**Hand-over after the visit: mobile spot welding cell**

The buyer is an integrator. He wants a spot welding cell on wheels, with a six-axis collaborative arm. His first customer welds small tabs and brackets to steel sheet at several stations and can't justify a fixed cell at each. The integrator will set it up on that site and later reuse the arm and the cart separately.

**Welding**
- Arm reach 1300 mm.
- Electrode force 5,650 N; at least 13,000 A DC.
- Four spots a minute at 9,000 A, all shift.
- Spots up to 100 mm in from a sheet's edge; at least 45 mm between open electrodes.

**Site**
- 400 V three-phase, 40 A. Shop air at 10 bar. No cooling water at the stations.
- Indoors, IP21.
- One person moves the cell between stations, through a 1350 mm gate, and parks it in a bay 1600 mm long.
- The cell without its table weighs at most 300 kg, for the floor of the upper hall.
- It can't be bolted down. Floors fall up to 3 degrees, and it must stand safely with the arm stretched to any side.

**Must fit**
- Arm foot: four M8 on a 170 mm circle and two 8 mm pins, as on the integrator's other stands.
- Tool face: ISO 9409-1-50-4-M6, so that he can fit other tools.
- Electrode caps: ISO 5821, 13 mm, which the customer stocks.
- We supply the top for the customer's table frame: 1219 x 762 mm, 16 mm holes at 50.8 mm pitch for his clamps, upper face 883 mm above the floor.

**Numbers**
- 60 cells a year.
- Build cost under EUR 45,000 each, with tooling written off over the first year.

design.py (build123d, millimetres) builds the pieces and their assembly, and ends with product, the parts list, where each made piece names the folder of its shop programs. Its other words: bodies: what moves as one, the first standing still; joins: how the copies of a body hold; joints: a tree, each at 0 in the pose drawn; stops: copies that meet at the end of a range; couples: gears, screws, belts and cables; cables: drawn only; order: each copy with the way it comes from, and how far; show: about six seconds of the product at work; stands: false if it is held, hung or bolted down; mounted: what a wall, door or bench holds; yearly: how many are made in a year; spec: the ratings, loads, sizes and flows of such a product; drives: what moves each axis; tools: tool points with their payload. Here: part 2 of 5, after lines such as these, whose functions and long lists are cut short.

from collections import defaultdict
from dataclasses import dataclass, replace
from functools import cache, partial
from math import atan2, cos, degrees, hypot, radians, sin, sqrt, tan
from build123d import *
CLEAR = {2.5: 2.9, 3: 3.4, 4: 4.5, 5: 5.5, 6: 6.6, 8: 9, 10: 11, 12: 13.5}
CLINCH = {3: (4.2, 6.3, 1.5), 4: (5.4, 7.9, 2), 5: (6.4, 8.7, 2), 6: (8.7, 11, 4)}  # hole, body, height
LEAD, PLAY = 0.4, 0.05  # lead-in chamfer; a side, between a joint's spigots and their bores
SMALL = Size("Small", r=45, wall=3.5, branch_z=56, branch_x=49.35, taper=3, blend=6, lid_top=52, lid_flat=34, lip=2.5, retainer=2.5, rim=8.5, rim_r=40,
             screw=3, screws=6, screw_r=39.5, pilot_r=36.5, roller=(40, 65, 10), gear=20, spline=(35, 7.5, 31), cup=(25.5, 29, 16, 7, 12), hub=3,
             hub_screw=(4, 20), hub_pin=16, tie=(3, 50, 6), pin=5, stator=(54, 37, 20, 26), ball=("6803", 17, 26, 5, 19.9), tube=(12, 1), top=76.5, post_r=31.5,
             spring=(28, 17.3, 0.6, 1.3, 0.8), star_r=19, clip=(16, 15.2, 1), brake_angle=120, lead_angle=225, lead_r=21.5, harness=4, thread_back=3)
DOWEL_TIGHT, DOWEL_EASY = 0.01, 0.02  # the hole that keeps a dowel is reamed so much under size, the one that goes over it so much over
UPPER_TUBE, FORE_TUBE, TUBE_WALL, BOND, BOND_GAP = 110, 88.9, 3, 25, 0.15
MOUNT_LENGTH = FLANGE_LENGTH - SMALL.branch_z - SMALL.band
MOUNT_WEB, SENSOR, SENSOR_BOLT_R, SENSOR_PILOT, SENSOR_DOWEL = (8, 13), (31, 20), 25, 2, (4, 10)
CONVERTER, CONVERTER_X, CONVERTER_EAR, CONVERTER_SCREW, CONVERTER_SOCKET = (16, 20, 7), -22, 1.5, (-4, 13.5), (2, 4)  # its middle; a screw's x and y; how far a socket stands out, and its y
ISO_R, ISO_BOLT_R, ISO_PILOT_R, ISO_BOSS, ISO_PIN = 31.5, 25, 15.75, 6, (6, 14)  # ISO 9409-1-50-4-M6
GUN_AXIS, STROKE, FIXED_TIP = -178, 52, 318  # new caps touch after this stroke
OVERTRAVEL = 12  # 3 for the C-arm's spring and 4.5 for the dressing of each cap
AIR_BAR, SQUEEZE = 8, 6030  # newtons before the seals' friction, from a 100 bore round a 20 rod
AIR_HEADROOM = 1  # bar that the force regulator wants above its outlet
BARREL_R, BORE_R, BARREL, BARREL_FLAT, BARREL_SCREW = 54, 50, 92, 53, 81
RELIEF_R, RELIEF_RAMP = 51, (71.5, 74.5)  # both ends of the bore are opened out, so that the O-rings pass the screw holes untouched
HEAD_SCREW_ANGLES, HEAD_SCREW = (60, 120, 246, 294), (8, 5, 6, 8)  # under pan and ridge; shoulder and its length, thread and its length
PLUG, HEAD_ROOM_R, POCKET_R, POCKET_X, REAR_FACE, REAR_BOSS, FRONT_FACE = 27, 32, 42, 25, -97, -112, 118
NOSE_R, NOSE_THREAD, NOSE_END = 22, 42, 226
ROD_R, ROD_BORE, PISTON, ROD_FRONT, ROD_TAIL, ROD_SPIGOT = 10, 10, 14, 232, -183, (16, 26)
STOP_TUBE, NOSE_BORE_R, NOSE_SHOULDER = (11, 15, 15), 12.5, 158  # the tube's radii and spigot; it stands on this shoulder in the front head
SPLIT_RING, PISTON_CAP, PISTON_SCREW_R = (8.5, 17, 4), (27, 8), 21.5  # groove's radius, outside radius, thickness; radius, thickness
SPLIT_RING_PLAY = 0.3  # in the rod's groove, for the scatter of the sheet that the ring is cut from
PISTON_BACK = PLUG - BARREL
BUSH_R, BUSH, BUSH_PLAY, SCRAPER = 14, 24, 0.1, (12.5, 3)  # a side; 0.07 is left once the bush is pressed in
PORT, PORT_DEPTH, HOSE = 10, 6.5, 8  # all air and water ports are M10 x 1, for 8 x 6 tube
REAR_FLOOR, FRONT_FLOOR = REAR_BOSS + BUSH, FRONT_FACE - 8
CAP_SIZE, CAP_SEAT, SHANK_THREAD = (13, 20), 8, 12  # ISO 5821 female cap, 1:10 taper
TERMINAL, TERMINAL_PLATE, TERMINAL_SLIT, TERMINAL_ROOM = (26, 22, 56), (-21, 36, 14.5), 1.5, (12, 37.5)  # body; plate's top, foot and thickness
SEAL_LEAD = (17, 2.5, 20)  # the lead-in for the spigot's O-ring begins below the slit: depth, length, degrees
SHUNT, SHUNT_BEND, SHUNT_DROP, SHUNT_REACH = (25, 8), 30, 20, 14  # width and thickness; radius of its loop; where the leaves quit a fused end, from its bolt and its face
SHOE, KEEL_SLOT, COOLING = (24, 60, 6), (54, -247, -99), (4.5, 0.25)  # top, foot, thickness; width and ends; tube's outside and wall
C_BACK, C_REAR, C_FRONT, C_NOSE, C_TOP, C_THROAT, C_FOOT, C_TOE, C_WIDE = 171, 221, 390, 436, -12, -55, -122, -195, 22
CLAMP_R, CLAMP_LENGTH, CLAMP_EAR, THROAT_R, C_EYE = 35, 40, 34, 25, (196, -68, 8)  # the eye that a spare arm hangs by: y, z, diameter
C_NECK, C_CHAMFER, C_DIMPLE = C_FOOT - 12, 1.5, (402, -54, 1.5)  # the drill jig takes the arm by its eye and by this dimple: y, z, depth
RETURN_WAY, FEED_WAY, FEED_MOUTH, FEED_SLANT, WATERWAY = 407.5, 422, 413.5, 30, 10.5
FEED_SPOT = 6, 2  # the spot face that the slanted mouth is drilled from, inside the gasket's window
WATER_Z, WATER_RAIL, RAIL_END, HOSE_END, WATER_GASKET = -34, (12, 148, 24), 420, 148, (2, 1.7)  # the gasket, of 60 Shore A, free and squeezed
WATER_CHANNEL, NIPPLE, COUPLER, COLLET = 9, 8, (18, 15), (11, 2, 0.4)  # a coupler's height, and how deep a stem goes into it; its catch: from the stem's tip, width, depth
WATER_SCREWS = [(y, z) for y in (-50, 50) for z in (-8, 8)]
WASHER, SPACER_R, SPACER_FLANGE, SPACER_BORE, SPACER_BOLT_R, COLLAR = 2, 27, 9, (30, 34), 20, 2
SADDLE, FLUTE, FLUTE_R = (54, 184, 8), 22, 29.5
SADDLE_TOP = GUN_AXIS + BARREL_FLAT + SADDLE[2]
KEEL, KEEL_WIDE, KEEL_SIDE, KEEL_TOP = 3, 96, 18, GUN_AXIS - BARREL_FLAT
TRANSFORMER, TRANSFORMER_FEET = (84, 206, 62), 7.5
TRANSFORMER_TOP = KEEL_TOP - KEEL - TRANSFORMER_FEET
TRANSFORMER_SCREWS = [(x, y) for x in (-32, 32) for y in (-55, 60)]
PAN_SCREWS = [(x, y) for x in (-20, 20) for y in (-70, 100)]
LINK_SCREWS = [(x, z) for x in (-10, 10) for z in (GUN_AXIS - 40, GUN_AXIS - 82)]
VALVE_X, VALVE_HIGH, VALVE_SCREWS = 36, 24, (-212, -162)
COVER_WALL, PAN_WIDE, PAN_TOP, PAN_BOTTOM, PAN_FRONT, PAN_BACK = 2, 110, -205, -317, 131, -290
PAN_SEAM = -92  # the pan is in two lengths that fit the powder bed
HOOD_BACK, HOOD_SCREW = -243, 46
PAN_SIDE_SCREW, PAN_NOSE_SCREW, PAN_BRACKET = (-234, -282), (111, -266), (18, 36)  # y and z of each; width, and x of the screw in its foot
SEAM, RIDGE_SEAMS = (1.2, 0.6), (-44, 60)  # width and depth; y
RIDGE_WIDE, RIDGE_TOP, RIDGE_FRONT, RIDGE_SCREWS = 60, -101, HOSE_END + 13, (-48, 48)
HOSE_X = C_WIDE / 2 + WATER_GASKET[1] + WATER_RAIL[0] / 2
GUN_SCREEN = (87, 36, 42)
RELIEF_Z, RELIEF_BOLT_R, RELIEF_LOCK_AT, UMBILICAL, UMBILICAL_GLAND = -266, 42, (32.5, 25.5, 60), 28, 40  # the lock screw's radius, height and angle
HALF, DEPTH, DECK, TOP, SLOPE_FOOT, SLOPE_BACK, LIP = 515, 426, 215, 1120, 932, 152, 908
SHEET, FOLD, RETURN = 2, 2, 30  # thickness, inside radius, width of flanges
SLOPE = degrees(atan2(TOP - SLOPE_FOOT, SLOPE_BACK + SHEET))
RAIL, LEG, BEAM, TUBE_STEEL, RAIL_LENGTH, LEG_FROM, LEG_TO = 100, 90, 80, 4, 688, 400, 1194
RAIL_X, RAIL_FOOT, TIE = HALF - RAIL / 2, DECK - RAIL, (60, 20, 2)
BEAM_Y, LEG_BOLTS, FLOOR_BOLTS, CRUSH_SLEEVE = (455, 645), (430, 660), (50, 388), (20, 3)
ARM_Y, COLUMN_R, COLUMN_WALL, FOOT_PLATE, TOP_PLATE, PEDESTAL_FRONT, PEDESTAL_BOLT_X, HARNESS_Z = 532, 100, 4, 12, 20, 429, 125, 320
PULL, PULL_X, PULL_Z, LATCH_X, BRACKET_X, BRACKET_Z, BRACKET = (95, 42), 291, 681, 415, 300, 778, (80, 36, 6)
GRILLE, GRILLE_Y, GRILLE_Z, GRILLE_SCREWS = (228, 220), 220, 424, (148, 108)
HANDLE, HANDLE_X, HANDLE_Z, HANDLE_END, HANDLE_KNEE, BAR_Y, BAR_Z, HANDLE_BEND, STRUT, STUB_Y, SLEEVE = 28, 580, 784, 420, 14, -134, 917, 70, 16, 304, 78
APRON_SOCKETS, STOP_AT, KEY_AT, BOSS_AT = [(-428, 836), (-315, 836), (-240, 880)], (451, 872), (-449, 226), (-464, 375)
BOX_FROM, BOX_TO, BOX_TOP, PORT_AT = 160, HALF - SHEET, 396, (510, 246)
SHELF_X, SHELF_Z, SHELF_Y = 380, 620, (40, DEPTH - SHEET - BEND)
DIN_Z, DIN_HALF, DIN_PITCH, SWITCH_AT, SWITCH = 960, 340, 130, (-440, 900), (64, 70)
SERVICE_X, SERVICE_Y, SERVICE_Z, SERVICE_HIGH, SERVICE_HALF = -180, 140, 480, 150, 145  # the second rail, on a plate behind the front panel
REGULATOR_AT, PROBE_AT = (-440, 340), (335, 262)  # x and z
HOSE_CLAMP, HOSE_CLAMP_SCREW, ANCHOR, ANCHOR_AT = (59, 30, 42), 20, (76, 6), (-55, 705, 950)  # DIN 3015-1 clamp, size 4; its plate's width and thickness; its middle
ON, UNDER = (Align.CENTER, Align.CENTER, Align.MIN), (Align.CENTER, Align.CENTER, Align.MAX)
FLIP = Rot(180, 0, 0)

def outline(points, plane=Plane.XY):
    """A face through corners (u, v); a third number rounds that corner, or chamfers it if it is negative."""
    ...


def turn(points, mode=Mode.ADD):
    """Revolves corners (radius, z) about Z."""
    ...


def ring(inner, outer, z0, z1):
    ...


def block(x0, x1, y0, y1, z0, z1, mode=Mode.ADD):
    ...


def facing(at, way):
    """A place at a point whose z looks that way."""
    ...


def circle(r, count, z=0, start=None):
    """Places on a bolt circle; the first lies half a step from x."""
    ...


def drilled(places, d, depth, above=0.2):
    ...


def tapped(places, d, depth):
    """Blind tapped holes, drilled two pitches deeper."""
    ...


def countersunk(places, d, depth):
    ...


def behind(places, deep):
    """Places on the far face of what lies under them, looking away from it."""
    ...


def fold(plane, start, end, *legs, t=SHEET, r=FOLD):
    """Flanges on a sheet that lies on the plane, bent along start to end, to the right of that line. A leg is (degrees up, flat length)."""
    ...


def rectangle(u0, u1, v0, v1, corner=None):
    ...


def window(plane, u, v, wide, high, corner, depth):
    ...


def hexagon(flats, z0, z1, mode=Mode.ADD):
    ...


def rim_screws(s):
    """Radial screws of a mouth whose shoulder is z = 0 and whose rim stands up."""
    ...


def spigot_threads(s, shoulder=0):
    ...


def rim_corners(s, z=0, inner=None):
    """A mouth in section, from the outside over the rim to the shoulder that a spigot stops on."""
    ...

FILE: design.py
def make_tube_flange(s, tube, flare):
    """Goes into a mouth, narrows to the tube's size, and is bonded into the tube."""
    r, plug, end, hollow = tube / 2, tube / 2 - TUBE_WALL - BOND_GAP, s.band + flare, s.rim_r - 2 * s.screw - 4
    bore = min(plug - 3, hollow)
    neck = [(s.r, s.band + 3, 3), (r, end - 4, 6), (r, end)] if flare > 12 else [(s.r, s.band + 2), (r, end)]
    inside = [(bore, end - 7), (hollow, s.band - 2), (hollow, 0, -LEAD)] if hollow > bore else [(plug - 3, s.band), (hollow, s.rim + 2), (hollow, 0, -LEAD)]
    with BuildPart() as part:
        turn([(s.rim_r - PLAY, 0, -LEAD), (s.rim_r - PLAY, s.rim + 0.2), (s.seat_r, s.rim + 0.2), (s.seat_r, s.band), (s.r, s.band), *neck, (plug, end), (plug, end + BOND, -1), (plug - 3, end + BOND), *inside])
        spigot_threads(s)
    return part.part


def make_arm_tube(d, length):
    with BuildPart() as part:
        ring(d / 2 - TUBE_WALL, d / 2, 0, length)
    return part.part


TOOL_SOCKET = facing((SMALL.r - 1.5, 0, -20), (1, 0, 0))


def sensor_pin(z):
    """On each face the sensor is centred in a recess and clocked by one diamond pin."""
    return circle(SENSOR_BOLT_R, 1, z, 0)


CONVERTER_PLACE = Pos(CONVERTER_X, 0, -MOUNT_WEB[0])  # on the web, which takes its heat


def converter_screws(z):
    return [Pos(CONVERTER_SCREW[0], side * CONVERTER_SCREW[1], z) for side in (-1, 1)]


def converter_sockets():
    """The middles of its sockets' mouths: 48 V in, and 24 V out."""
    return [Pos(CONVERTER[0] / 2 + CONVERTER_SOCKET[0], side * CONVERTER_SOCKET[1], CONVERTER[2] / 2) for side in (1, -1)]


def make_converter():
    with BuildPart() as part:
        Box(*CONVERTER, align=ON)
        with BuildSketch():
            with Locations((CONVERTER_SCREW[0], 0)):
                SlotCenterToCenter(2 * CONVERTER_SCREW[1], 6, rotation=90)
        extrude(amount=CONVERTER_EAR)
        with Locations(*converter_sockets()):
            Box(CONVERTER_SOCKET[0], 7, 5, align=(Align.MAX, Align.CENTER, Align.CENTER))
        drilled(converter_screws(CONVERTER_EAR), CLEAR[2.5], CONVERTER_EAR)
    return part.part


def make_tool_mount():
    s, (upper, lower) = SMALL, MOUNT_WEB
    with BuildPart() as part:
        turn([(38, ISO_BOSS - MOUNT_LENGTH), (s.r, ISO_BOSS - MOUNT_LENGTH, -1), *rim_corners(s, 0, 37.5), (37.5, -upper), (9, -upper), (9, -lower), (SENSOR[0] + 0.01, -lower),
              (SENSOR[0] + 0.01, -lower - SENSOR_PILOT, -LEAD), (38, -lower - SENSOR_PILOT)])
        drilled(sensor_pin(-upper), SENSOR_DOWEL[0] - DOWEL_TIGHT, lower - upper)
        drilled(circle(SENSOR_BOLT_R, 4, -upper), CLEAR[5], lower - upper)
        drilled([CONVERTER_PLACE * p for p in converter_screws(0)], 2.5, lower - upper)
        drilled([TOOL_SOCKET * Pos(0, 0, 2)], 14, 2)
        drilled([TOOL_SOCKET], 8, 7)
        countersunk(rim_screws(s), s.screw, 4.5)
    return part.part


def make_force_sensor():
    r, high = SENSOR
    with BuildPart() as part:
        turn([(6, 0), (r, 0), (r, 8), (r - 2, 8), (r - 2, 11), (r, 11), (r, high), (6, high)])
        drilled(circle(SENSOR_BOLT_R, 4, high), 5, 8.5)
        drilled([p * FLIP for p in circle(SENSOR_BOLT_R, 4, 0, 22.5)], 4, 7.5)
        drilled([*sensor_pin(high), *(p * FLIP for p in sensor_pin(0))], SENSOR_DOWEL[0] + DOWEL_EASY, SENSOR_DOWEL[1] / 2 + 0.5)
    return part.part


FLANGE_THICK = MOUNT_LENGTH - MOUNT_WEB[1] - SENSOR[1]


def make_tool_flange():
    """ISO 9409-1-50-4-M6: 63 boss, 31.5 H7 recess, four M6 on 50, 6 H7 pin hole."""
    with BuildPart() as part:
        turn([(0, 6), (ISO_PILOT_R, 6), (ISO_PILOT_R, 0, -LEAD), (ISO_R, 0, -LEAD), (ISO_R, ISO_BOSS), (37.5, ISO_BOSS, -LEAD), (37.5, FLANGE_THICK + SENSOR_PILOT, -LEAD),
              (SENSOR[0] + 0.01, FLANGE_THICK + SENSOR_PILOT, -LEAD), (SENSOR[0] + 0.01, FLANGE_THICK), (0, FLANGE_THICK)])
        drilled(sensor_pin(FLANGE_THICK), SENSOR_DOWEL[0] - DOWEL_TIGHT, SENSOR_DOWEL[1] / 2 + 0.5)
        drilled(circle(ISO_BOLT_R, 4, FLANGE_THICK), 6, FLANGE_THICK)
        drilled([Pos(0, ISO_BOLT_R, 0) * FLIP], ISO_PIN[0], 6)
        drilled([p * FLIP for p in circle(SENSOR_BOLT_R, 4, 0, 22.5)], 7.6, 7)
        drilled(circle(SENSOR_BOLT_R, 4, FLANGE_THICK, 22.5), CLEAR[4], FLANGE_THICK)
    return part.part


# ================================================================ gun
# Round pieces lie along their z, which is the gun's y; their y points down.
GUN_LINE = Pos(0, 0, GUN_AXIS) * Rot(-90, 0, 0)
REAR_PORT_AT = (26, 6)  # beside the way of terminal and shoe
REAR_PORT = Pos(*REAR_PORT_AT, REAR_FACE) * Rot(0, 180, 0)
PORT_ANGLE = 50
FRONT_PORT = Rot(0, 0, PORT_ANGLE) * facing((BARREL_R - 1.5, 0, BARREL + 9), (1, 0, 0))
HEAD_SEAL, PISTON_SEAL, ROD_SEAL, BUSH_SEAL, SPIGOT_SEAL = (95, 3), (93, 4), (20, 2.5), (25, 1.5), (13, 1.5)  # O-rings: bore, cord
HEAD_GROOVE = 2, 5.6  # from the plug's inner face


def barrel_screws(z, r):
    """They hang the cylinder on the saddle, and the keel on the cylinder."""
    return [facing((0, side * r, z), (0, side, 0)) for side in (-1, 1)]


def head_screws(z, r):
    """They alone keep a head in, each with 1510 N on its plain shoulder."""
    return [Rot(0, 0, a) * facing((r, 0, z), (1, 0, 0)) for a in HEAD_SCREW_ANGLES]


def make_barrel():
    near, far = RELIEF_RAMP
    with BuildPart() as part:
        turn([(BORE_R, -near), (RELIEF_R, -far), (RELIEF_R, -BARREL, -LEAD), (BARREL_R, -BARREL), (BARREL_R, BARREL), (RELIEF_R, BARREL, -LEAD), (RELIEF_R, far), (BORE_R, near)])
        for side in (-1, 1):
            block(-20, 20, side * BARREL_FLAT, side * BARREL_R, -BARREL, BARREL, Mode.SUBTRACT)
            drilled([*barrel_screws(side * BARREL_SCREW, BARREL_FLAT), *head_screws(side * BARREL_SCREW, BARREL_R)], 8.2, 5)
    return part.part


def make_head_screw():
    shoulder, grip, d, long = HEAD_SCREW
    with BuildPart() as part:
        turn([(0, -grip - long), (d / 2, -grip - long, -0.6), (d / 2, -grip), (shoulder / 2, -grip), (shoulder / 2, 0), (5.5, 0), (5.5, 2, -0.4), (0, 2)])
        hexagon(4, -1, 2, Mode.SUBTRACT)
    return part.part


def plug_corners(side):
    """A head's plug from its hollow over its inner face to the barrel's end, with the O-ring's groove."""
    r, wide, face, (near, far), step = BORE_R - 0.03, RELIEF_R - 0.03, BARREL - PLUG, HEAD_GROOVE, RELIEF_RAMP[1]
    corners = [(HEAD_ROOM_R, face + 10), (BORE_R - 7, face + 10), (BORE_R - 7, face), (r, face, -0.5), (r, face + near), (BORE_R - 2.4, face + near), (BORE_R - 2.4, face + far), (r, face + far),
               (r, step - 1), (wide, step + 0.5), (wide, BARREL)]
    return [(radius, side * z, *edge) for radius, z, *edge in corners]


def cut_head_screws(z):
    tapped(barrel_screws(z, RELIEF_R), 8, 13)
    r = HEAD_SCREW[0] / 2 + 0.025
    with Locations(*head_screws(z, RELIEF_R)):  # the shoulders' holes end in the drill's point
        add(Solid.revolve(outline([(0, 0.2), (r, 0.2), (r, -3), (0, -3 - 0.6 * r)], Plane.XZ), 360, Axis.Z), mode=Mode.SUBTRACT)
    tapped(head_screws(z, RELIEF_R), HEAD_SCREW[2], 11.5)


def head_pocket():
    """One of two that lighten a head, beside the bosses that its screws go into."""
    with BuildSketch() as sketch:
        Circle(POCKET_R)
        split(bisect_by=Plane.YZ.offset(POCKET_X))
        fillet([v for v in sketch.vertices() if v.X < POCKET_X + 0.1], 6.5)
    return sketch.face()


def cut_head_pockets(floor):
    extrude([Pos(0, 0, floor) * Rot(0, 0, a) * head_pocket() for a in (0, 180)], BARREL / 2, dir=(0, 0, -floor / abs(floor)), mode=Mode.SUBTRACT)


def make_rear_head():
    floor = REAR_FLOOR
    with BuildPart() as part:
        turn([*plug_corners(-1), (BARREL_FLAT, -BARREL), (BARREL_FLAT, REAR_FACE, -0.5), (19, REAR_FACE), (19, REAR_BOSS, -1), (BUSH_R, REAR_BOSS), (BUSH_R, floor, -LEAD), (HEAD_ROOM_R, floor)])
        cut_head_pockets(floor)
        cut_head_screws(-BARREL_SCREW)
        tapped([Pos(x, 0, REAR_FACE) * FLIP for x in (-HOOD_SCREW, HOOD_SCREW)], 4, 9)
        drilled([REAR_PORT], PORT, floor - REAR_FACE)
    return part.part


def make_front_head():
    floor, clamp_end = FRONT_FLOOR, C_BACK + CLAMP_LENGTH + 0.1
    with BuildPart() as part:
        turn([*plug_corners(1), (BARREL_R, BARREL), (BARREL_R, FRONT_FACE, 8), (26, FRONT_FACE), (26, C_BACK), (NOSE_R - 0.02, C_BACK), (NOSE_R - 0.02, clamp_end),
              (NOSE_THREAD / 2 - 1.1, clamp_end), (NOSE_THREAD / 2 - 1.1, clamp_end + 3), (NOSE_THREAD / 2, clamp_end + 3), (NOSE_THREAD / 2, NOSE_END, -1),
              (BUSH_R, NOSE_END, -LEAD), (BUSH_R, NOSE_END - BUSH), (NOSE_BORE_R, NOSE_END - BUSH), (NOSE_BORE_R, NOSE_SHOULDER, -LEAD), (20, NOSE_SHOULDER), (20, floor), (HEAD_ROOM_R, floor)])
        cut_head_pockets(floor)
        cut_head_screws(BARREL_SCREW)
        tapped([Pos(x, GUN_AXIS - z, FRONT_FACE) for x, z in LINK_SCREWS if z > KEEL_TOP], 6, 9)
        drilled([FRONT_PORT * Pos(0, 0, 2)], 15, 2)
        drilled([FRONT_PORT], PORT, PORT_DEPTH)
        drilled([FRONT_PORT], PORT - 1, BARREL_R - HEAD_ROOM_R + 2)
    return part.part


def make_rod_bush():
    """Guides, seals and insulates the rod."""
    bore, groove, seat = ROD_R + BUSH_PLAY, ROD_R + 2.1, BUSH_R + 0.03
    with BuildPart() as part:
        turn([(bore, -BUSH, -LEAD), (seat, -BUSH, -LEAD), (seat, -11), (BUSH_R - 1.2, -11), (BUSH_R - 1.2, -9), (seat, -9), (seat, 0),
              (17, 0), (17, 2), (bore, 2, -LEAD), (bore, -1), (groove, -1), (groove, -4.15), (bore, -4.15)])
    return part.part


def piston_screws(z):
    return circle(PISTON_SCREW_R, 4, z)


def make_piston():
    """Insulates the rod from the barrel. It pushes on the split ring with 11 MPa."""
    r, groove, bore, middle = BORE_R - 0.1, BORE_R - 3.35, ROD_R + 0.05, PISTON / 2
    with BuildPart() as part:
        turn([(bore, 0, -LEAD), (r, 0, -1), (r, middle - 2.3), (groove, middle - 2.3), (groove, middle + 2.3), (r, middle + 2.3), (r, PISTON, -1),
              (bore, PISTON, -LEAD), (bore, middle + 1.6), (bore + 2, middle + 1.6), (bore + 2, middle - 1.6), (bore, middle - 1.6)])
        tapped(piston_screws(PISTON), 5, 9)
    return part.part


def make_ring_half():
    groove, r, thick = SPLIT_RING
    with BuildPart() as part:
        with BuildSketch():
            Circle(r - 0.15)
            Circle(groove + 0.1, mode=Mode.SUBTRACT)
            split(bisect_by=Plane.YZ.offset(0.5))
        extrude(amount=thick)
    return part.part


def make_piston_cap():
    """Keeps the split ring's halves in their groove, and draws the rod back."""
    (r, thick), (_, room, deep) = PISTON_CAP, SPLIT_RING
    with BuildPart() as part:
        turn([(room, 0, -LEAD), (r, 0), (r, thick, -LEAD), (ROD_R + 0.25, thick), (ROD_R + 0.25, deep), (room, deep)])
        drilled(piston_screws(thick), CLEAR[5], thick)
    return part.part


PISTON_FRONT = PISTON_BACK + PISTON + PISTON_CAP[1]


def make_stop_tube():
    """The piston's cap meets it at the end of the overtravel, if the gun closes without caps or C-arm: 33 MPa on its shoulder. It is plastic, for the rod must stay insulated."""
    (bore, r, spigot), seat, foot = STOP_TUBE, NOSE_BORE_R + 0.04, PISTON_FRONT + STROKE + OVERTRAVEL - NOSE_SHOULDER
    with BuildPart() as part:
        turn([(bore, foot), (r, foot, -LEAD), (r, 0), (seat, 0), (seat, spigot, -LEAD), (bore, spigot)])
    return part.part


SPIGOT_GROOVE = ROD_TAIL - ROD_SPIGOT[1] + 3.5


def make_electrode_rod():
    """One piece from the terminal to the shank: the weld current crosses no joint in it, and no joint parts its water from the air."""
    r, spigot, end, step = ROD_BORE / 2, ROD_SPIGOT[0] / 2 - 0.03, ROD_TAIL - ROD_SPIGOT[1], ROD_TAIL - TERMINAL_PLATE[2] + 0.2
    groove, low, high = SPLIT_RING[0], PISTON_BACK + PISTON - SPLIT_RING_PLAY, PISTON_BACK + PISTON + SPLIT_RING[2]
    with BuildPart() as part:
        turn([(r, end), (spigot, end, -0.5), (spigot, SPIGOT_GROOVE - 1), (spigot - 1.15, SPIGOT_GROOVE - 1), (spigot - 1.15, SPIGOT_GROOVE + 1), (spigot, SPIGOT_GROOVE + 1), (spigot, step),
              (ROD_R, step, -1), (ROD_R, low), (groove, low), (groove, high), (ROD_R, high), (ROD_R, ROD_FRONT, -1), (SHANK_THREAD / 2, ROD_FRONT), (SHANK_THREAD / 2, ROD_FRONT - 15),
              (5.25, ROD_FRONT - 15), (5.25, ROD_FRONT - 19), (r, ROD_FRONT - 19)])
    return part.part


INLET_DEPTH, OUTLET_DEPTH = 48, 32
TERMINAL_PORTS = Pos(TERMINAL[0] / 2, 0, -INLET_DEPTH) * Rot(0, 90, 0), Pos(-TERMINAL[0] / 2, 0, -OUTLET_DEPTH) * Rot(0, -90, 0)
SHUNT_STUD = facing((0, 26, -TERMINAL_PLATE[2]), (0, 0, -1))
TERMINAL_SCREW = facing((TERMINAL[0] / 2, -15.5, -TERMINAL_PLATE[2] / 2), (1, 0, 0))
SHOE_SCREWS = [Pos(x, 31, 0) for x in (-8.5, 8.5)]


def make_rod_terminal():
    """Its slit plate grips 850 mm2 of the rod and takes the shunt; its body parts the water: in by the cooling tube, out round it."""
    (wide, high, long), (top, foot, thick), (deep, lead, angle), seat = TERMINAL, TERMINAL_PLATE, SEAL_LEAD, ROD_SPIGOT[0] / 2
    with BuildPart() as part:
        extrude(outline(rectangle(-wide / 2, wide / 2, top, foot, 1.5)), -thick)
        block(-wide / 2, wide / 2, -high / 2, high / 2, -thick, -long)
        drilled([Pos()], 2 * ROD_R, deep)
        turn([(0, -deep), (seat + lead * tan(radians(angle)), -deep), (seat, -deep - lead), (0, -deep - lead)], Mode.SUBTRACT)
        drilled([Pos()], *ROD_SPIGOT)
        drilled([Pos()], *TERMINAL_ROOM)
        drilled([Pos()], COOLING[0] + 0.1, INLET_DEPTH)
        block(-wide, wide, top, 0, -thick, -thick - TERMINAL_SLIT, Mode.SUBTRACT)
        block(-TERMINAL_SLIT / 2, TERMINAL_SLIT / 2, top, 0.5 - ROD_R, 0, -long, Mode.SUBTRACT)
        drilled([TERMINAL_SCREW], CLEAR[5], wide / 2)
        drilled([TERMINAL_SCREW], 5, wide)
        drilled(TERMINAL_PORTS, PORT, PORT_DEPTH)
        drilled([TERMINAL_PORTS[0]], PORT - 1, wide / 2 + 3)
        drilled([TERMINAL_PORTS[1]], PORT - 1, wide / 2 - 2)
        drilled([SHUNT_STUD], 8, thick)
        tapped(SHOE_SCREWS, 4, 8)
    return part.part


def make_guide_shoe():
    """Runs in the keel's slot and keeps the ram from turning."""
    (top, foot, thick), half, neck = SHOE, KEEL_SLOT[0] / 2 - 0.25, TERMINAL[0] / 2
    with BuildPart() as part:
        extrude(outline([(-neck, top, 2), (neck, top, 2), (half, foot - 14, 3), (half, foot, -1.5), (-half, foot, -1.5), (-half, foot - 14, 3)]), thick)
        drilled([p * Pos(0, 0, thick) for p in SHOE_SCREWS], CLEAR[4], thick)
    return part.part


COOLING_TUBE = ROD_TAIL - INLET_DEPTH + 3.5, FIXED_TIP - STROKE - CAP_SIZE[1] + CAP_SEAT - 2
FIXED_COOLING_TUBE = FIXED_TIP + CAP_SIZE[1] - CAP_SEAT + 2, FEED_WAY - 3


def make_cooling_tube(ends):
    with BuildPart() as part:
        ring(COOLING[0] / 2 - COOLING[1], COOLING[0] / 2, *ends)
    return part.part


MOVING_SHANK, FIXED_SHANK = FIXED_TIP - STROKE - CAP_SIZE[1] - ROD_FRONT, C_FRONT - FIXED_TIP - CAP_SIZE[1]


def make_shank(length):
    """M12 x 1.5 behind a 17 mm hexagon; its nose is the 1:10 taper of an ISO 5821 cap, 10 across."""
    r = SHANK_THREAD / 2
    with BuildPart() as part:
        turn([(3, -12), (r, -12, -1), (r, -3), (r - 1.1, -3), (r - 1.1, 0), (10, 0), (10, 6), (6.5, 6), (6, length - 1), (5.02, length - 1), (5.02, length), (5.02 - CAP_SEAT / 20, length + CAP_SEAT), (3, length + CAP_SEAT)])
        hexagon(17, -12, length + CAP_SEAT, Mode.INTERSECT)
    return part.part


def make_electrode_cap():
    r, long = CAP_SIZE[0] / 2, CAP_SIZE[1]
    with BuildPart() as part:
        turn([(5, 0), (r, 0), (r, long - 3.5, 4), (2.5, long), (0, long), (0, CAP_SEAT + 2), (5 - (CAP_SEAT + 2) / 20, CAP_SEAT + 2)])
    return part.part


def make_nose_nut():
    r, long = NOSE_THREAD / 2, NOSE_END + 2 - (C_BACK + CLAMP_LENGTH + 0.1)
    with BuildPart() as part:
        turn([(r, 0), (31, 0, -0.5), (31, long + SCRAPER[1], 10), (SCRAPER[0], long + SCRAPER[1]), (SCRAPER[0], long), (r + 0.3, long), (r + 0.3, long - 3), (r, long - 3)])
        drilled([p * Rot(0, 90, 0) for p in circle(31, 2, 5, 0)], 4.5, 5)  # pin spanner
    return part.part


CLAMP_Y = C_BACK + CLAMP_LENGTH / 2
CLAMP_SCREW = facing((2 - C_WIDE / 2, CLAMP_Y, GUN_AXIS - CLAMP_EAR - 7), (-1, 0, 0))
WATER_RAIL_Y = RAIL_END - WATER_RAIL[1] / 2
# Water comes down the feed way and through the cooling tube into the cap, and leaves round the tube and up the return way
WATERWAYS = [(end, sunk_by) for y in (RETURN_WAY, FEED_WAY) for end, sunk_by in ((Pos(0, y, C_TOE) * FLIP, 0), (Pos(0, y, C_TOP), 7.5))]  # drilled from both ends, and plugged
PLUG_THREAD = 13
WATER_MOUTHS = facing((-C_WIDE / 2, FEED_MOUTH, WATER_Z), (-cos(radians(FEED_SLANT)), -sin(radians(FEED_SLANT)), 0)), facing((C_WIDE / 2, RETURN_WAY, WATER_Z), (1, 0, 0))
FIXED_SEAT = facing((0, C_FRONT, GUN_AXIS), (0, -1, 0))

def make_c_arm():
    """One piece with the slit collar that it swivels by: squeeze and current cross no joint in it."""
    half, collar_end, ear = C_WIDE / 2, C_BACK + CLAMP_LENGTH, GUN_AXIS - CLAMP_EAR - 17
    with BuildPart() as part:
        extrude(outline([(C_BACK, C_NECK - 4), (collar_end, C_NECK - 4), (collar_end, C_FOOT - 5, 12), (C_REAR, C_FOOT + 5, 10), (C_REAR, C_THROAT, THROAT_R), (C_FRONT, C_THROAT, THROAT_R),
                         (C_FRONT, C_TOE, 3), (C_NOSE, C_TOE, 10), (C_NOSE, C_TOP, 26), (C_BACK, C_TOP, 36)], Plane.YZ), half, both=True)
        chamfer(part.faces().filter_by(Axis.X).edges(), C_CHAMFER)
        with BuildSketch(Plane.XZ.offset(-C_BACK)) as sketch:
            with Locations((0, GUN_AXIS)):
                Circle(CLAMP_R)
            add(outline([(-half, ear, 3), (half, ear, 3), (half, C_NECK), (-half, C_NECK)]))
            fillet([v for v in sketch.vertices() if abs(hypot(v.X, v.Y - GUN_AXIS) - CLAMP_R) < 0.01 and abs(abs(v.X) - half) < 0.01], 8)
            with Locations((0, GUN_AXIS)):
                Circle(NOSE_R, mode=Mode.SUBTRACT)
        extrude(amount=-CLAMP_LENGTH)
        block(-1, 1, C_BACK, collar_end, GUN_AXIS, ear, Mode.SUBTRACT)
        drilled([CLAMP_SCREW * Pos(0, 0, 6)], 14.5, 6)
        drilled([CLAMP_SCREW], CLEAR[8], half - 2)
        drilled([CLAMP_SCREW], 8, C_WIDE)
        drilled([facing((half, *C_EYE[:2]), (1, 0, 0))], C_EYE[2], C_WIDE)
        drilled([facing((side * half, *C_DIMPLE[:2]), (side, 0, 0)) for side in (-1, 1)], C_EYE[2], C_DIMPLE[2])
        for end, sunk_by in WATERWAYS:
            drilled([end], WATERWAY, C_TOP - C_TOE)
            drilled([end], 12, sunk_by + PLUG_THREAD)
        drilled(WATER_MOUTHS[:1], *FEED_SPOT, above=2)
        drilled(WATER_MOUTHS, 5, half + 1)
        drilled([FIXED_SEAT], SHANK_THREAD, RETURN_WAY - C_FRONT - 2)
        drilled([FIXED_SEAT], COOLING[0] + 0.1, FEED_WAY - C_FRONT)
        tapped([facing((side * half, WATER_RAIL_Y + y, WATER_Z + z), (side, 0, 0)) for side in (-1, 1) for y, z in WATER_SCREWS], 3, 8.5)
    return part.part


def water_channel():
    start, end = 9 - WATER_RAIL[1] / 2, FEED_MOUTH + 3.5 - WATER_RAIL_Y
    with BuildSketch() as sketch:
        with Locations((0, (start + end) / 2)):
            SlotOverall(end - start, 7, rotation=90)
    return sketch.face()


def make_water_rail():
    """Lies on the C-arm's side; z is outward. Its channel leads from the hose to the arm's waterway."""
    thick, long, high = WATER_RAIL
    with BuildPart() as part:
        extrude(outline(rectangle(-high / 2, high / 2, -long / 2, long / 2, 2)), thick)
        extrude(water_channel(), WATER_CHANNEL, mode=Mode.SUBTRACT)
        drilled([facing((0, -long / 2, thick / 2), (0, -1, 0))], NIPPLE, PORT_DEPTH)
        drilled([facing((0, -long / 2, thick / 2), (0, -1, 0))], NIPPLE - 1, 12)
        countersunk([Pos(z, y, thick) for y, z in WATER_SCREWS], 3, thick)
    return part.part


def make_water_gasket():
    _, long, high = WATER_RAIL
    with BuildPart() as part:
        with BuildSketch():
            RectangleRounded(high, long, 2)
            add(water_channel(), mode=Mode.SUBTRACT)
            with Locations(*[(z, y) for y, z in WATER_SCREWS]):
                Circle(CLEAR[3] / 2, mode=Mode.SUBTRACT)
        extrude(amount=WATER_GASKET[0])
    return part.part


def make_screw_plug():
    with BuildPart() as part:
        turn([(0, -10), (6, -10, -0.8), (6, 0), (0, 0)])
        hexagon(6, -5, 0, Mode.SUBTRACT)
    return part.part


ELBOW_OUTLET = (0, 20, 8.5)


def make_push_fitting():
    with BuildPart() as part:
        turn([(3, -6), (PORT / 2, -6), (PORT / 2, 0), (6.5, 0), (6.5, 10), (HOSE / 2, 10), (HOSE / 2, 1), (3, 1)])
    return part.part


def make_elbow_fitting():
    _, reach, high = ELBOW_OUTLET
    with BuildPart() as part:
        turn([(0, -6), (PORT / 2, -6), (PORT / 2, 0), (7, 0), (7, high + 7, 1), (0, high + 7)])
        with Locations(facing((0, 0, high), (0, 1, 0))):
            Cylinder(6, reach, align=ON)
        drilled([facing(ELBOW_OUTLET, (0, 1, 0))], HOSE, 10)
        drilled([facing(ELBOW_OUTLET, (0, 1, 0))], 5.5, reach)
        drilled([Pos(0, 0, high + 3.5)], 6.5, high + 10, above=0)
    return part.part


NIPPLE_MOUTH, ELBOW_MOUTH = 14, 18


def make_hose_nipple():
    with BuildPart() as part:
        turn([(2.5, -6), (NIPPLE / 2, -6), (NIPPLE / 2, 0), (6.2, 0), (6.2, NIPPLE_MOUTH, -0.5), (HOSE / 2, NIPPLE_MOUTH), (HOSE / 2, 2), (2.5, 2)])
    return part.part


def make_water_coupler():
    (high, deep), (at, wide, catch), r = COUPLER, COLLET, HOSE / 2
    floor = high - deep
    with BuildPart() as part:
        turn([(2.5, -12), (6, -12), (6, 0), (9, 0), (9, 5), (8, 5), (8, high, 1), (r, high, -0.5), (r, floor + at + wide), (r - catch, floor + at + wide / 2), (r - catch, floor + at), (r, floor + at), (r, floor), (2.5, floor)])
    return part.part


def make_water_elbow():
    """Its stem runs on along x to the floor of its coupler, whose valve it holds open."""
    stem, (at, wide, catch), r = WATER_Z - COUPLERS[0].position.Z - COUPLER[0] + COUPLER[1], COLLET, HOSE / 2
    groove = [(stem - at - wide, r), (stem - at - wide, r - catch), (stem - at, r - catch), (stem - at, r)]
    with BuildPart() as part:
        turn([(0, -8), (7, -8, 3), (7, 7), (6.2, 7), (6.2, ELBOW_MOUTH, -0.5), (0, ELBOW_MOUTH)])
        revolve(outline([(0, 0), (0, 5.5), (16, 5.5), (16, r), *groove, (stem - 1.5, r), (stem, r - 0.6), (stem, 0)]), Axis.X)
        drilled([Pos(0, 0, ELBOW_MOUTH)], HOSE, 12)
        drilled([Pos(0, 0, ELBOW_MOUTH)], 6, ELBOW_MOUTH + 3.5)
        drilled([facing((stem, 0, 0), (1, 0, 0))], 5.5, stem)
    return part.part


def make_flange_insulator():
    with BuildPart() as part:
        turn([(8, -WASHER - 4), (SPACER_BORE[1] / 2 - 0.03, -WASHER - 4, -LEAD), (SPACER_BORE[1] / 2 - 0.03, -WASHER), (ISO_R, -WASHER), (ISO_R, 0), (ISO_PILOT_R - 0.03, 0), (ISO_PILOT_R - 0.03, 4, -LEAD), (8, 4)])
        drilled(circle(ISO_BOLT_R, 4), CLEAR[6], WASHER)
        drilled([Pos(0, ISO_BOLT_R, 0)], ISO_PIN[0] + 0.2, WASHER)
    return part.part


def make_gun_spacer():
    under, (narrow, wide) = -WASHER - SPACER_FLANGE, (d / 2 for d in SPACER_BORE)
    with BuildPart() as part:
        turn([(wide, SADDLE_TOP + 21), (narrow, SADDLE_TOP + 21), (narrow, SADDLE_TOP), (SPACER_R, SADDLE_TOP, -LEAD), (SPACER_R, under), (ISO_R, under), (ISO_R, -WASHER), (wide, -WASHER, -LEAD)])
        drilled(circle(FLUTE_R, 4, under), FLUTE, under - SADDLE_TOP, above=0)  # flutes for the key
        drilled(circle(ISO_BOLT_R, 4, -WASHER), 8.1, SPACER_FLANGE)
        drilled([Pos(0, ISO_BOLT_R, -WASHER)], ISO_PIN[0] + DOWEL_EASY, ISO_PIN[1] - 7)
        tapped([p * FLIP for p in circle(SPACER_BOLT_R, 4, SADDLE_TOP, 0)], 6, 16)
    return part.part


def make_saddle():
    wide, long, thick = SADDLE
    with BuildPart() as part:
        side = [(14, -long / 2, 6), (wide / 2, -16, 20), (wide / 2, 16, 20), (14, long / 2, 6)]
        extrude(outline([*side, *((-x, -y, r) for x, y, r in side)]), -thick)
        drilled([Pos()], 20, thick)
        countersunk([p * FLIP for p in circle(SPACER_BOLT_R, 4, -thick, 0)], 6, thick)
        countersunk([Pos(0, y, 0) for y in (-BARREL_SCREW, BARREL_SCREW)], 8, thick)
        drilled([Pos(0, y, 0) for y in RIDGE_SCREWS], 4, thick)
    return part.part


RELIEF_HOLES = [Rot(0, 0, a) * Pos(RELIEF_BOLT_R, 0, 0) for a in (-20, 20, 160, 200)]


def relief_screws(y):
    return [Pos(0, y, RELIEF_Z) * Rot(90, 0, 0) * p for p in RELIEF_HOLES]


KEEL_BACK = PAN_BACK + COVER_WALL
KEEL_GLAND = facing((0, KEEL_BACK, RELIEF_Z), (0, -1, 0))
PAN_BRACKETS = [Pos(0, PAN_SIDE_SCREW[0], 0) * Rot(0, 0, a) for a in (0, 180)]
BRACKET_FOOT, BRACKET_NUT = Pos(PAN_BRACKET[1], 0, KEEL_TOP), facing((PAN_WIDE / 2 - COVER_WALL - KEEL, 0, PAN_SIDE_SCREW[1]), (-1, 0, 0))
PAN_SIDE_SCREWS = behind([p * BRACKET_NUT for p in PAN_BRACKETS], KEEL + COVER_WALL)
KEEL_NUTS = {5: [Pos(x, y, KEEL_TOP) for x, y in TRANSFORMER_SCREWS], 4: behind(relief_screws(KEEL_BACK), KEEL) + [p * BRACKET_FOOT for p in PAN_BRACKETS],
             3: [Pos(VALVE_X, y, KEEL_TOP) for y in VALVE_SCREWS]}


def make_keel():
    """A channel under the barrel that carries transformer and valve, and turns down to take the cable's pull."""
    half, plane, bend = KEEL_WIDE / 2, Plane.XY.offset(KEEL_TOP - KEEL), 2 * KEEL
    x, tail, y0, y1 = half - bend, KEEL_BACK + bend, KEEL_BACK + bend + 18, BARREL - 1
    side = [(half, tail), (half, y0 - 4), (x - 2, y0 - 4, 1.5), (x - 2, y0, 1.5), (x, y0), (x, y1)]
    with BuildPart() as part:
        extrude(outline([*side, *((-p[0], *p[1:]) for p in reversed(side))], plane), KEEL)
        fold(plane, (-half, tail), (half, tail), (-90, 58), t=KEEL, r=KEEL)
        for start, end in (((x, y0), (x, y1)), ((-x, y1), (-x, y0))):
            fold(plane, start, end, (90, KEEL_SIDE - bend), t=KEEL, r=KEEL)
        window(plane, 0, sum(KEEL_SLOT[1:]) / 2, KEEL_SLOT[0], KEEL_SLOT[2] - KEEL_SLOT[1], 5, 2 * KEEL)
        window(plane, 0, 0, 48, 124, 5, 2 * KEEL)
        drilled([Pos(0, y, KEEL_TOP) for y in (-BARREL_SCREW, BARREL_SCREW)], CLEAR[8], KEEL)
        drilled([KEEL_GLAND], UMBILICAL_GLAND + 0.5, KEEL)
        for d, places in KEEL_NUTS.items():
            drilled(places, CLINCH[d][0], KEEL)
    return part.part


def make_pan_bracket():
    """Hangs under the keel and takes the screw in the pan's side."""
    half, knee, under = PAN_BRACKET[0] / 2, PAN_WIDE / 2 - COVER_WALL - 2 * KEEL, KEEL_TOP - 2 * KEEL
    plane = Plane.XY.offset(under)
    with BuildPart() as part:
        extrude(outline(rectangle(KEEL_SLOT[0] / 2 + 1, knee, -half, half), plane), KEEL)
        fold(plane, (knee, -half), (knee, half), (-90, under - KEEL - PAN_SIDE_SCREW[1] + half), t=KEEL, r=KEEL)
        drilled([BRACKET_FOOT], CLEAR[4], 2 * KEEL)
        drilled([BRACKET_NUT], CLINCH[4][0], KEEL)
    return part.part


TRANSFORMER_BACK = FRONT_FACE - TRANSFORMER[1]
STUD_Z = GUN_AXIS - SHUNT_STUD.position.Y - 2 * SHUNT_BEND
TRANSFORMER_STUD = facing((0, TRANSFORMER_BACK - 10, STUD_Z), (0, -1, 0))
HEAT_SOCKET = facing((32, TRANSFORMER_BACK - 6, -254), (0, -1, 0))  # of its thermal switch


def nose_screws(wide):
    """They hold the front pan's sides to the transformer."""
    return [facing((side * wide / 2, *PAN_NOSE_SCREW), (side, 0, 0)) for side in (-1, 1)]


def make_transformer():
    wide, long, high = TRANSFORMER
    bottom = TRANSFORMER_TOP - high
    with BuildPart() as part:
        extrude(outline(rectangle(-wide / 2, wide / 2, bottom, TRANSFORMER_TOP, 3), Plane.XZ.offset(-FRONT_FACE)), long)
        with Locations(*[(x, y, TRANSFORMER_TOP) for x, y in TRANSFORMER_SCREWS]):
            Cylinder(5, TRANSFORMER_FEET, align=ON)
        block(-14, 14, TRANSFORMER_BACK - 10, TRANSFORMER_BACK, STUD_Z - 12, STUD_Z + 12)
        with Locations(HEAT_SOCKET):
            Box(8, 8, 6, align=UNDER)
        drilled([Pos(x, y, KEEL_TOP) for x, y in TRANSFORMER_SCREWS], CLEAR[5], 100)
        drilled([Pos(x, y, bottom) * FLIP for x, y in TRANSFORMER_SCREWS], 9.5, 6)
        drilled([Pos(x, y, bottom) * FLIP for x, y in PAN_SCREWS], 4, 10)
        drilled([facing((x, FRONT_FACE, z), (0, 1, 0)) for x, z in LINK_SCREWS if z < KEEL_TOP], 6, 12)
        drilled([TRANSFORMER_STUD], 8, 16)
        drilled(nose_screws(wide), 4, 10)
    return part.part


def make_current_link():
    heights = [z for _, z in LINK_SCREWS]
    with BuildPart() as part:
        extrude(outline(rectangle(-20, 20, min(heights) - 10, max(heights) + 9, 3), Plane.XZ.offset(-FRONT_FACE)), -5)
        drilled([facing((x, FRONT_FACE + 5, z), (0, 1, 0)) for x, z in LINK_SCREWS], CLEAR[6], 5)
    return part.part


def make_shunt_lug():
    """An end of the shunt, fused solid at its full section and bent square."""
    (wide, thick), knee = SHUNT, SHUNT_DROP - SHUNT[1] / 2
    with BuildPart() as part:
        extrude(outline([(-12, 0), (knee + thick, 0, thick + 4), (knee + thick, SHUNT_REACH), (knee, SHUNT_REACH), (knee, thick, 4), (-12, thick)], Plane.YZ), wide / 2, both=True)
        drilled([Pos(0, 0, thick)], CLEAR[8], thick)
    return part.part


def make_valve():
    with BuildPart() as part:
        block(-8, 8, -32, 32, -VALVE_HIGH, 0)
        block(-7, 7, 32, 62, -VALVE_HIGH, -3)
        drilled([Pos(0, y - sum(VALVE_SCREWS) / 2, 0) for y in VALVE_SCREWS], CLEAR[3], VALVE_HIGH)
    return part.part


def pan_section(y, inset=0):
    half, top, bottom = PAN_WIDE / 2 - inset, PAN_TOP - inset, PAN_BOTTOM + inset
    return outline([(-half, bottom, 18 - inset), (half, bottom, 18 - inset), (half, top, 11 - inset), (-half, top, 11 - inset)], Plane.XZ.offset(-y))


def clear_barrel(y0, y1, r):
    drilled([facing((0, y1, GUN_AXIS), (0, 1, 0))], 2 * r, y1 - y0, above=0)


def make_front_pan():
    with BuildPart() as part:
        extrude(pan_section(PAN_FRONT), PAN_FRONT - PAN_SEAM - 0.4)
        fillet(part.faces().sort_by(Axis.Y)[-1].edges(), 2)
        extrude(pan_section(PAN_FRONT - COVER_WALL, COVER_WALL), PAN_FRONT - PAN_SEAM, mode=Mode.SUBTRACT)
        clear_barrel(PAN_SEAM, PAN_FRONT - COVER_WALL, BARREL_R + 0.5)
        clear_barrel(PAN_SEAM, PAN_FRONT, 30)
        block(-KEEL_WIDE / 2 - 0.4, KEEL_WIDE / 2 + 0.4, PAN_SEAM, BARREL, PAN_TOP, PAN_TOP - 5, Mode.SUBTRACT)  # passes the keel
        with Locations(*[(x, y, PAN_BOTTOM + 1) for x, y in PAN_SCREWS]):
            Cylinder(7, TRANSFORMER_TOP - TRANSFORMER[2] - PAN_BOTTOM - 1, align=ON)
        drilled([Pos(x, y, PAN_BOTTOM) * FLIP for x, y in PAN_SCREWS], 8.6, 4.5)
        drilled([Pos(x, y, PAN_BOTTOM) * FLIP for x, y in PAN_SCREWS], CLEAR[4], 14)
        with Locations(*nose_screws(TRANSFORMER[0] + 0.2)):
            Cylinder(5, (PAN_WIDE - TRANSFORMER[0]) / 2 - 1, align=ON)
        drilled(nose_screws(PAN_WIDE), CLEAR[4], 14)
    return part.part


def make_rear_pan():
    with BuildPart() as part:
        extrude(pan_section(PAN_SEAM), PAN_SEAM - PAN_BACK)
        fillet(part.faces().sort_by(Axis.Y)[0].edges(), 2)
        extrude(pan_section(PAN_SEAM, COVER_WALL), PAN_SEAM - PAN_BACK - COVER_WALL, mode=Mode.SUBTRACT)
        block(-33, 33, HOOD_BACK + 6, PAN_SEAM, PAN_TOP, PAN_TOP - COVER_WALL, Mode.SUBTRACT)
        clear_barrel(REAR_FACE - 1, PAN_SEAM, BARREL_R + 0.5)
        drilled([facing((0, PAN_BACK, RELIEF_Z), (0, -1, 0))], UMBILICAL_GLAND + 14, COVER_WALL)
        drilled([*relief_screws(PAN_BACK), *PAN_SIDE_SCREWS], CLEAR[4], COVER_WALL)
        seam = (pan_section(HOOD_BACK + 6, -1) - pan_section(HOOD_BACK + 6, SEAM[1])) & outline(rectangle(-PAN_WIDE, PAN_WIDE, PAN_TOP - 11, PAN_TOP + 2), Plane.XZ.offset(-HOOD_BACK - 6))
        extrude(seam, SEAM[0], dir=(0, -1, 0), mode=Mode.SUBTRACT)  # across both shoulders
    return part.part


def hood_section(y, half, top, corner, inset=0):
    return outline([(inset - half, PAN_TOP - inset), (half - inset, PAN_TOP - inset), (half - inset, top - inset, corner - inset), (inset - half, top - inset, corner - inset)], Plane.XZ.offset(-y))


def make_hood():
    """Covers the rod's tail and the shunt."""
    with BuildPart() as part:
        loft([hood_section(HOOD_BACK, 38, -153, 24), hood_section(REAR_FACE, 41, -136, 28)])
        with BuildSketch(Plane.XZ.offset(-REAR_FACE)):
            with Locations((0, GUN_AXIS)):
                Circle(BARREL_FLAT - 0.5)
        extrude(amount=4)
        split(bisect_by=Plane.XY.offset(PAN_TOP))
        loft([hood_section(HOOD_BACK + COVER_WALL, 38, -152.7, 24, COVER_WALL), hood_section(REAR_FACE + 1, 41, -135.9, 28, COVER_WALL)], mode=Mode.SUBTRACT)
        drilled([facing((x, REAR_FACE - 4, GUN_AXIS), (0, -1, 0)) for x in (-HOOD_SCREW, HOOD_SCREW)], CLEAR[4], 4)
    return part.part


def ridge(side_view, inside_view, screw_y):
    """Half of the cover on the barrel's back, which closes round the spacer."""
    with BuildPart() as part:
        extrude(outline(side_view, Plane.YZ), RIDGE_WIDE / 2 + 1, both=True)
        fillet([e for e in part.edges() if abs(e.center().X) > RIDGE_WIDE / 2 and e.bounding_box().min.Z > -125], 2)
        extrude(outline(inside_view, Plane.YZ), RIDGE_WIDE / 2 + 1 - COVER_WALL, both=True, mode=Mode.SUBTRACT)
        with Locations((0, screw_y, SADDLE_TOP)):
            Cylinder(7, RIDGE_TOP - SADDLE_TOP - 1, align=ON)
        drilled([Pos(0, screw_y, RIDGE_TOP)], 8.6, 6)
        drilled([Pos(0, screw_y, RIDGE_TOP)], CLEAR[4], 20)
        drilled([Pos(0, 0, RIDGE_TOP + 10)], 2 * SPACER_R + 1, 20)
        clear_barrel(-BARREL - 10, FRONT_FACE + 1, BARREL_R + 0.4)
        for side, y in ((side, y) for side in (-1, 1) for y in RIDGE_SEAMS):
            block(side * (RIDGE_WIDE / 2 + 1 - SEAM[1]), side * RIDGE_WIDE, y - SEAM[0] / 2, y + SEAM[0] / 2, GUN_AXIS, 0, Mode.SUBTRACT)
    return part.part


def make_rear_ridge():
    low, w = GUN_AXIS + 44, COVER_WALL
    with BuildPart() as part:
        add(ridge([(-0.2, low), (-0.2, RIDGE_TOP), (-60, RIDGE_TOP, 10), (-72, RIDGE_TOP - 7, 10), (-BARREL - 4, RIDGE_TOP - 8, 3), (-BARREL - 4, low)],
                  [(1, low - 1), (1, RIDGE_TOP - w), (-59, RIDGE_TOP - w), (-71, RIDGE_TOP - 7 - w), (w - BARREL - 4, RIDGE_TOP - 8 - w), (w - BARREL - 4, low - 1)], RIDGE_SCREWS[0]))
    return part.part


SCREEN_TOP = RIDGE_TOP + 5
COUPLERS = [Pos(x, HOSE_END, SCREEN_TOP - 3) for x in (-HOSE_X, HOSE_X)]  # each under the stem of its elbow


def make_front_ridge():
    low, w, (y, wide, long) = GUN_AXIS + 44, COVER_WALL, GUN_SCREEN
    with BuildPart() as part:
        add(ridge([(0.2, low), (RIDGE_FRONT, low), (RIDGE_FRONT, RIDGE_TOP + 2, 3), (y + 30, SCREEN_TOP, 5), (y - 26, SCREEN_TOP, 3), (y - 31, RIDGE_TOP, 3), (0.2, RIDGE_TOP)],
                  [(-1, low - 1), (RIDGE_FRONT - w, low - 1), (RIDGE_FRONT - w, RIDGE_TOP - 2), (y + 32, RIDGE_TOP - 2), (y + 29, SCREEN_TOP - 6), (y - 30, SCREEN_TOP - 6), (y - 31, RIDGE_TOP - w), (-1, RIDGE_TOP - w)], RIDGE_SCREWS[1]))
        block(-wide / 2 - 0.2, wide / 2 + 0.2, y - long / 2 - 0.2, y + long / 2 + 0.2, SCREEN_TOP - 4, SCREEN_TOP, Mode.SUBTRACT)
        drilled([Pos(0, y, SCREEN_TOP)], 10, 8)
        drilled([p * Pos(0, 0, 4) for p in COUPLERS], 19, 4)
        drilled(COUPLERS, 12.2, 7)
    return part.part


RELIEF_LOCK = Rot(0, 0, RELIEF_LOCK_AT[2]) * facing((RELIEF_LOCK_AT[0], 0, RELIEF_LOCK_AT[1]), (1, 0, 0))  # its tip locks the gland's cap


def relief_room():
    """The strain relief's hollow and its screw holes."""
    bore = UMBILICAL / 2 + 0.3
    with BuildPart() as part:
        turn([(0, 0), (33, 0), (31.5, 14), (31, 27), (26, 29), (24, 48), (19, 50), (18, 60), (bore + 0.2, 68), (bore, 81), (0, 81)])
        extrude(Rot(0, 0, RELIEF_LOCK_AT[2]) * outline([(26.5, 21), (40, 21), (40, 30), (26, 30)], Plane.XZ), 4.5, both=True, mode=Mode.SUBTRACT)  # a pad for the lock screw's insert
        with Locations(*RELIEF_HOLES):
            Cylinder(CLEAR[4] / 2, 7, align=ON)
    return part.part


def make_strain_relief():
    """Elastic, with a wall that thins toward its mouth, so that it spreads the umbilical's bend."""
    with BuildPart() as part:
        turn([(0, 0), (47, 0), (47, 7, 2), (36.5, 7), (36.5, 17, 1.5), (34, 17), (34, 20), (36, 20), (35, 31, 3), (30, 31), (29, 41, 1.5), (27, 41), (27, 44), (28, 44), (27, 53, 3), (22, 53), (21, 67, 2.5), (18, 67), (17.5, 81, 1.5), (0, 81)])
        add(relief_room(), mode=Mode.SUBTRACT)
        drilled([RELIEF_LOCK * Pos(0, 0, 5)], 8, 5)
        drilled([RELIEF_LOCK], 4, 10)
    return part.part


# ================================================================ cart
BOTH = (-1, 1)
FRONT, BACK, LEFT, RIGHT, UP, DOWN = (0, -1, 0), (0, 1, 0), (-1, 0, 0), (1, 0, 0), (0, 0, 1), (0, 0, -1)
SLOPE_PLANE = Plane(Pos(0, -SHEET, SLOPE_FOOT) * Rot(SLOPE, 0, 0))
FLOOR_TOP, EDGE_Z, INNER = DECK + SHEET, DECK + 17, DEPTH - SHEET

# Each screw's place is on the outer face of the outer sheet, and both sheets take their holes from it.
SIDE_SCREWS = [facing((HALF, y, EDGE_Z), RIGHT) for y in (60, 360)]
POST_SCREWS = [facing((HALF - 14, 0, BRACKET_Z), FRONT)]
LIP_SCREWS = [facing((HALF - 14, -SHEET, LIP + 9), FRONT)]
BACK_SCREWS = [facing((HALF - 16, DEPTH, z), BACK) for z in (260, 660, 1060)]
BACK_FOOT_SCREWS = [facing((x, DEPTH, EDGE_Z), BACK) for x in (-420, -200)]
CONSOLE_SCREWS = [facing((x, DEPTH + SHEET, TOP - 17), BACK) for x in (-440, -170, 170, 440)]
PANEL_FOOT_SCREWS = [facing((side * 313, 0, EDGE_Z), FRONT) for side in BOTH]
PANEL_TOP_SCREWS = [facing((0, 0, BRACKET_Z), FRONT)]
LATCHES = [facing((side * LATCH_X, 0, BRACKET_Z - 5), FRONT) for side in BOTH]
BRACKET_SCREWS = [facing((side * BRACKET_X + x, SHEET - BRACKET[2], BRACKET_Z), FRONT) for side in BOTH for x in (-28, 28)]
STUB_SCREWS = [facing((HALF - SHEET, STUB_Y + y, HANDLE_Z), (-1, 0, 0)) for y in (-28, 28)]
GRILLE_PLACES = [facing((HALF, GRILLE_Y + y * GRILLE_SCREWS[0], GRILLE_Z + z * GRILLE_SCREWS[1]), RIGHT) for y in BOTH for z in BOTH]
FLOOR_SCREWS = [Pos(side * RAIL_X, y, FLOOR_TOP) for side in BOTH for y in FLOOR_BOLTS]
SHELF_SCREWS = [Pos(side * (SHELF_X + 15), y, FLOOR_TOP + SHEET) for side in BOTH for y in (90, 350)]
SHELF_BACK_SCREWS = [facing((x, DEPTH, SHELF_Z - 18), BACK) for x in (-330, -170, 170, 330)]
DIN_PLACE, SERVICE_PLACE = (Location(Plane(at, x_dir=RIGHT, z_dir=FRONT)) for at in ((0, INNER, DIN_Z), (SERVICE_X, SERVICE_Y, SERVICE_Z)))
RAIL_HOLES = {half: [Pos(x, 0, 1) for x in range(15 - half, half, DIN_PITCH)] for half in (DIN_HALF, SERVICE_HALF)}
DIN_SCREWS, SERVICE_SCREWS = [DIN_PLACE * p for p in RAIL_HOLES[DIN_HALF]], [SERVICE_PLACE * p for p in RAIL_HOLES[SERVICE_HALF]]
PLATE_SCREWS = [facing((side * SHELF_X, SHELF_Y[0] + 25, SERVICE_Z + z), (side, 0, 0)) for side in BOTH for z in (-40, 40)]
BOX_SCREWS = [facing((BOX_TO, 662, DECK + 13), RIGHT), *(facing((x, RAIL_LENGTH, DECK + 13), BACK) for x in (200, 470))]
PEDESTAL_BOLTS = [Pos(side * PEDESTAL_BOLT_X, y, DECK + FOOT_PLATE) for side in BOTH for y in BEAM_Y]
BOSS_SCREWS = [Pos(*BOSS_AT, TOP - SHEET) * p * FLIP for p in circle(30, 3, 0, 0)]
EARTH_STUDS = {"Floor": facing((-440, 330, FLOOR_TOP), UP), "Shelf": facing((345, 250, SHELF_Z), UP), "Apron": facing((200, 2 * SHEET, 860), BACK), "Right side": facing((HALF - SHEET, 380, 740), LEFT),
               "Left side": facing((SHEET - HALF, 380, 740), RIGHT), "Back panel": facing((-400, INNER, 740), FRONT), "Console": facing((180, 385, TOP - SHEET), DOWN),
               "Front panel": facing((400, SHEET, 700), BACK), "Frame": facing((-300, BEAM_Y[0] + BEAM / 2, DECK - BEAM / 2), BACK), "Pedestal": facing((-130, ARM_Y, DECK + FOOT_PLATE), UP)}
GLANDS = dict(mains=(-440, 700, 25), umbilical=(-300, 790, UMBILICAL_GLAND))  # x, z, thread
UMBILICAL_X, UMBILICAL_Z, _ = GLANDS["umbilical"]
ANCHOR_SEAT = Pos(*ANCHOR_AT) * Pos(0, 0, HOSE_CLAMP[2] / 2) * Rot(0, 180, 0)
HOSE_CLAMP_HOLES = [Pos(side * HOSE_CLAMP_SCREW, 0, 0) for side in BOTH]
GROMMETS = dict(harness=(-150, HARNESS_Z), earth=(-300, HARNESS_Z), air=(-440, 600), suction=(250, 262), back=(290, 340), probe=PROBE_AT)


@dataclass(frozen=True)
class Unit:
    """A bought unit in the cabinet, which stands on two flanges with four screws."""

    sold_as: str
    size: tuple
    place: Location
    grams: int
    finish: str
    inset: float = 12
    screw: int = 5

    def screws(self, z):
        return [Pos(i * (self.size[0] / 2 + 9), j * (self.size[1] / 2 - self.inset), z) for i in BOTH for j in BOTH]


FLOOR_UNITS = {
    "Arm controller": Unit("robot arm controller with 48 V 15 A supply (40 A peak), brake chopper with its resistor, and two-channel safety inputs, 230 V 615 W", (451, 168, 150), Pos(-90, 170, FLOOR_TOP), 7000, "grey paint"),
    "Coolant pump": Unit("coolant pump 24 V 120 W, 6 l/min at 6 bar, with bypass valve set to 7 bar, run relay, flow switch on the gun's outlet, and a second outlet throttled to 2 l/min", (110, 150, 110), Pos(270, 270, FLOOR_TOP), 2600, "black paint"),
    "Control transformer": Unit("control transformer 400 V to 230 V 630 VA, on feet, with covered terminals", (120, 120, 125), Pos(270, 120, FLOOR_TOP), 6500, "light grey plastic"),
}
RADIATOR = Unit("radiator 1 kW, 240 x 330", (44, 250, 330), Pos(RAIL_X, GRILLE_Y + 25, FLOOR_TOP), 3200, "aluminium", screw=4)
SHELF_UNITS = {
    "Weld inverter": Unit("weld inverter 400 V three-phase to 560 V 250 A 10 kHz, with rectifier, gate driver and cold plate", (300, 220, 170), Pos(10, 165, SHELF_Z), 12000, "aluminium"),
    "Capacitor bank": Unit("DC link capacitor bank 4700 uF 800 V, with touch cover", (130, 150, 160), Pos(-275, 130, SHELF_Z), 4200, "blue plastic"),
    "Mains filter": Unit("three-phase mains filter 480 V 50 A", (130, 90, 85), Pos(-275, 290, SHELF_Z), 1600, "zinc steel"),
}
TANK = Unit("coolant tank 7 l, HDPE, with filler neck, vented cap and a pick-up tube to its floor", (BEAM_Y[1] - BEAM_Y[0] - 18, 300, 155), Pos(335, sum(BEAM_Y) / 2, FLOOR_TOP) * Rot(0, 0, 90), 1300, "white plastic", 85, screw=4)
TANK_PORT = TANK.place.inverse() * facing((BOX_TO - SHEET - 6.5, *PORT_AT), RIGHT)
AIR_SET = Unit(f"air filter and regulator G1/4, set to {AIR_BAR + AIR_HEADROOM} bar, with pressure switch", (50, 150, 62), Location(Plane((-440, DEPTH, 480), x_dir=(-1, 0, 0), z_dir=BACK)), 450, "grey paint")
REGULATOR = Unit("proportional pressure regulator G1/4, 0 to 9 bar, 1500 l/min, 24 V 3 W, set point 0 to 10 V, actual value 1 to 5 V", (50, 100, 50),
                 Location(Plane((REGULATOR_AT[0], INNER, REGULATOR_AT[1]), x_dir=RIGHT, z_dir=FRONT)), 350, "light grey plastic")
PROBE_PORT = TANK.place.inverse() * facing((PROBE_AT[0], TANK.place.position.Y - TANK.size[0] / 2, PROBE_AT[1]), FRONT)
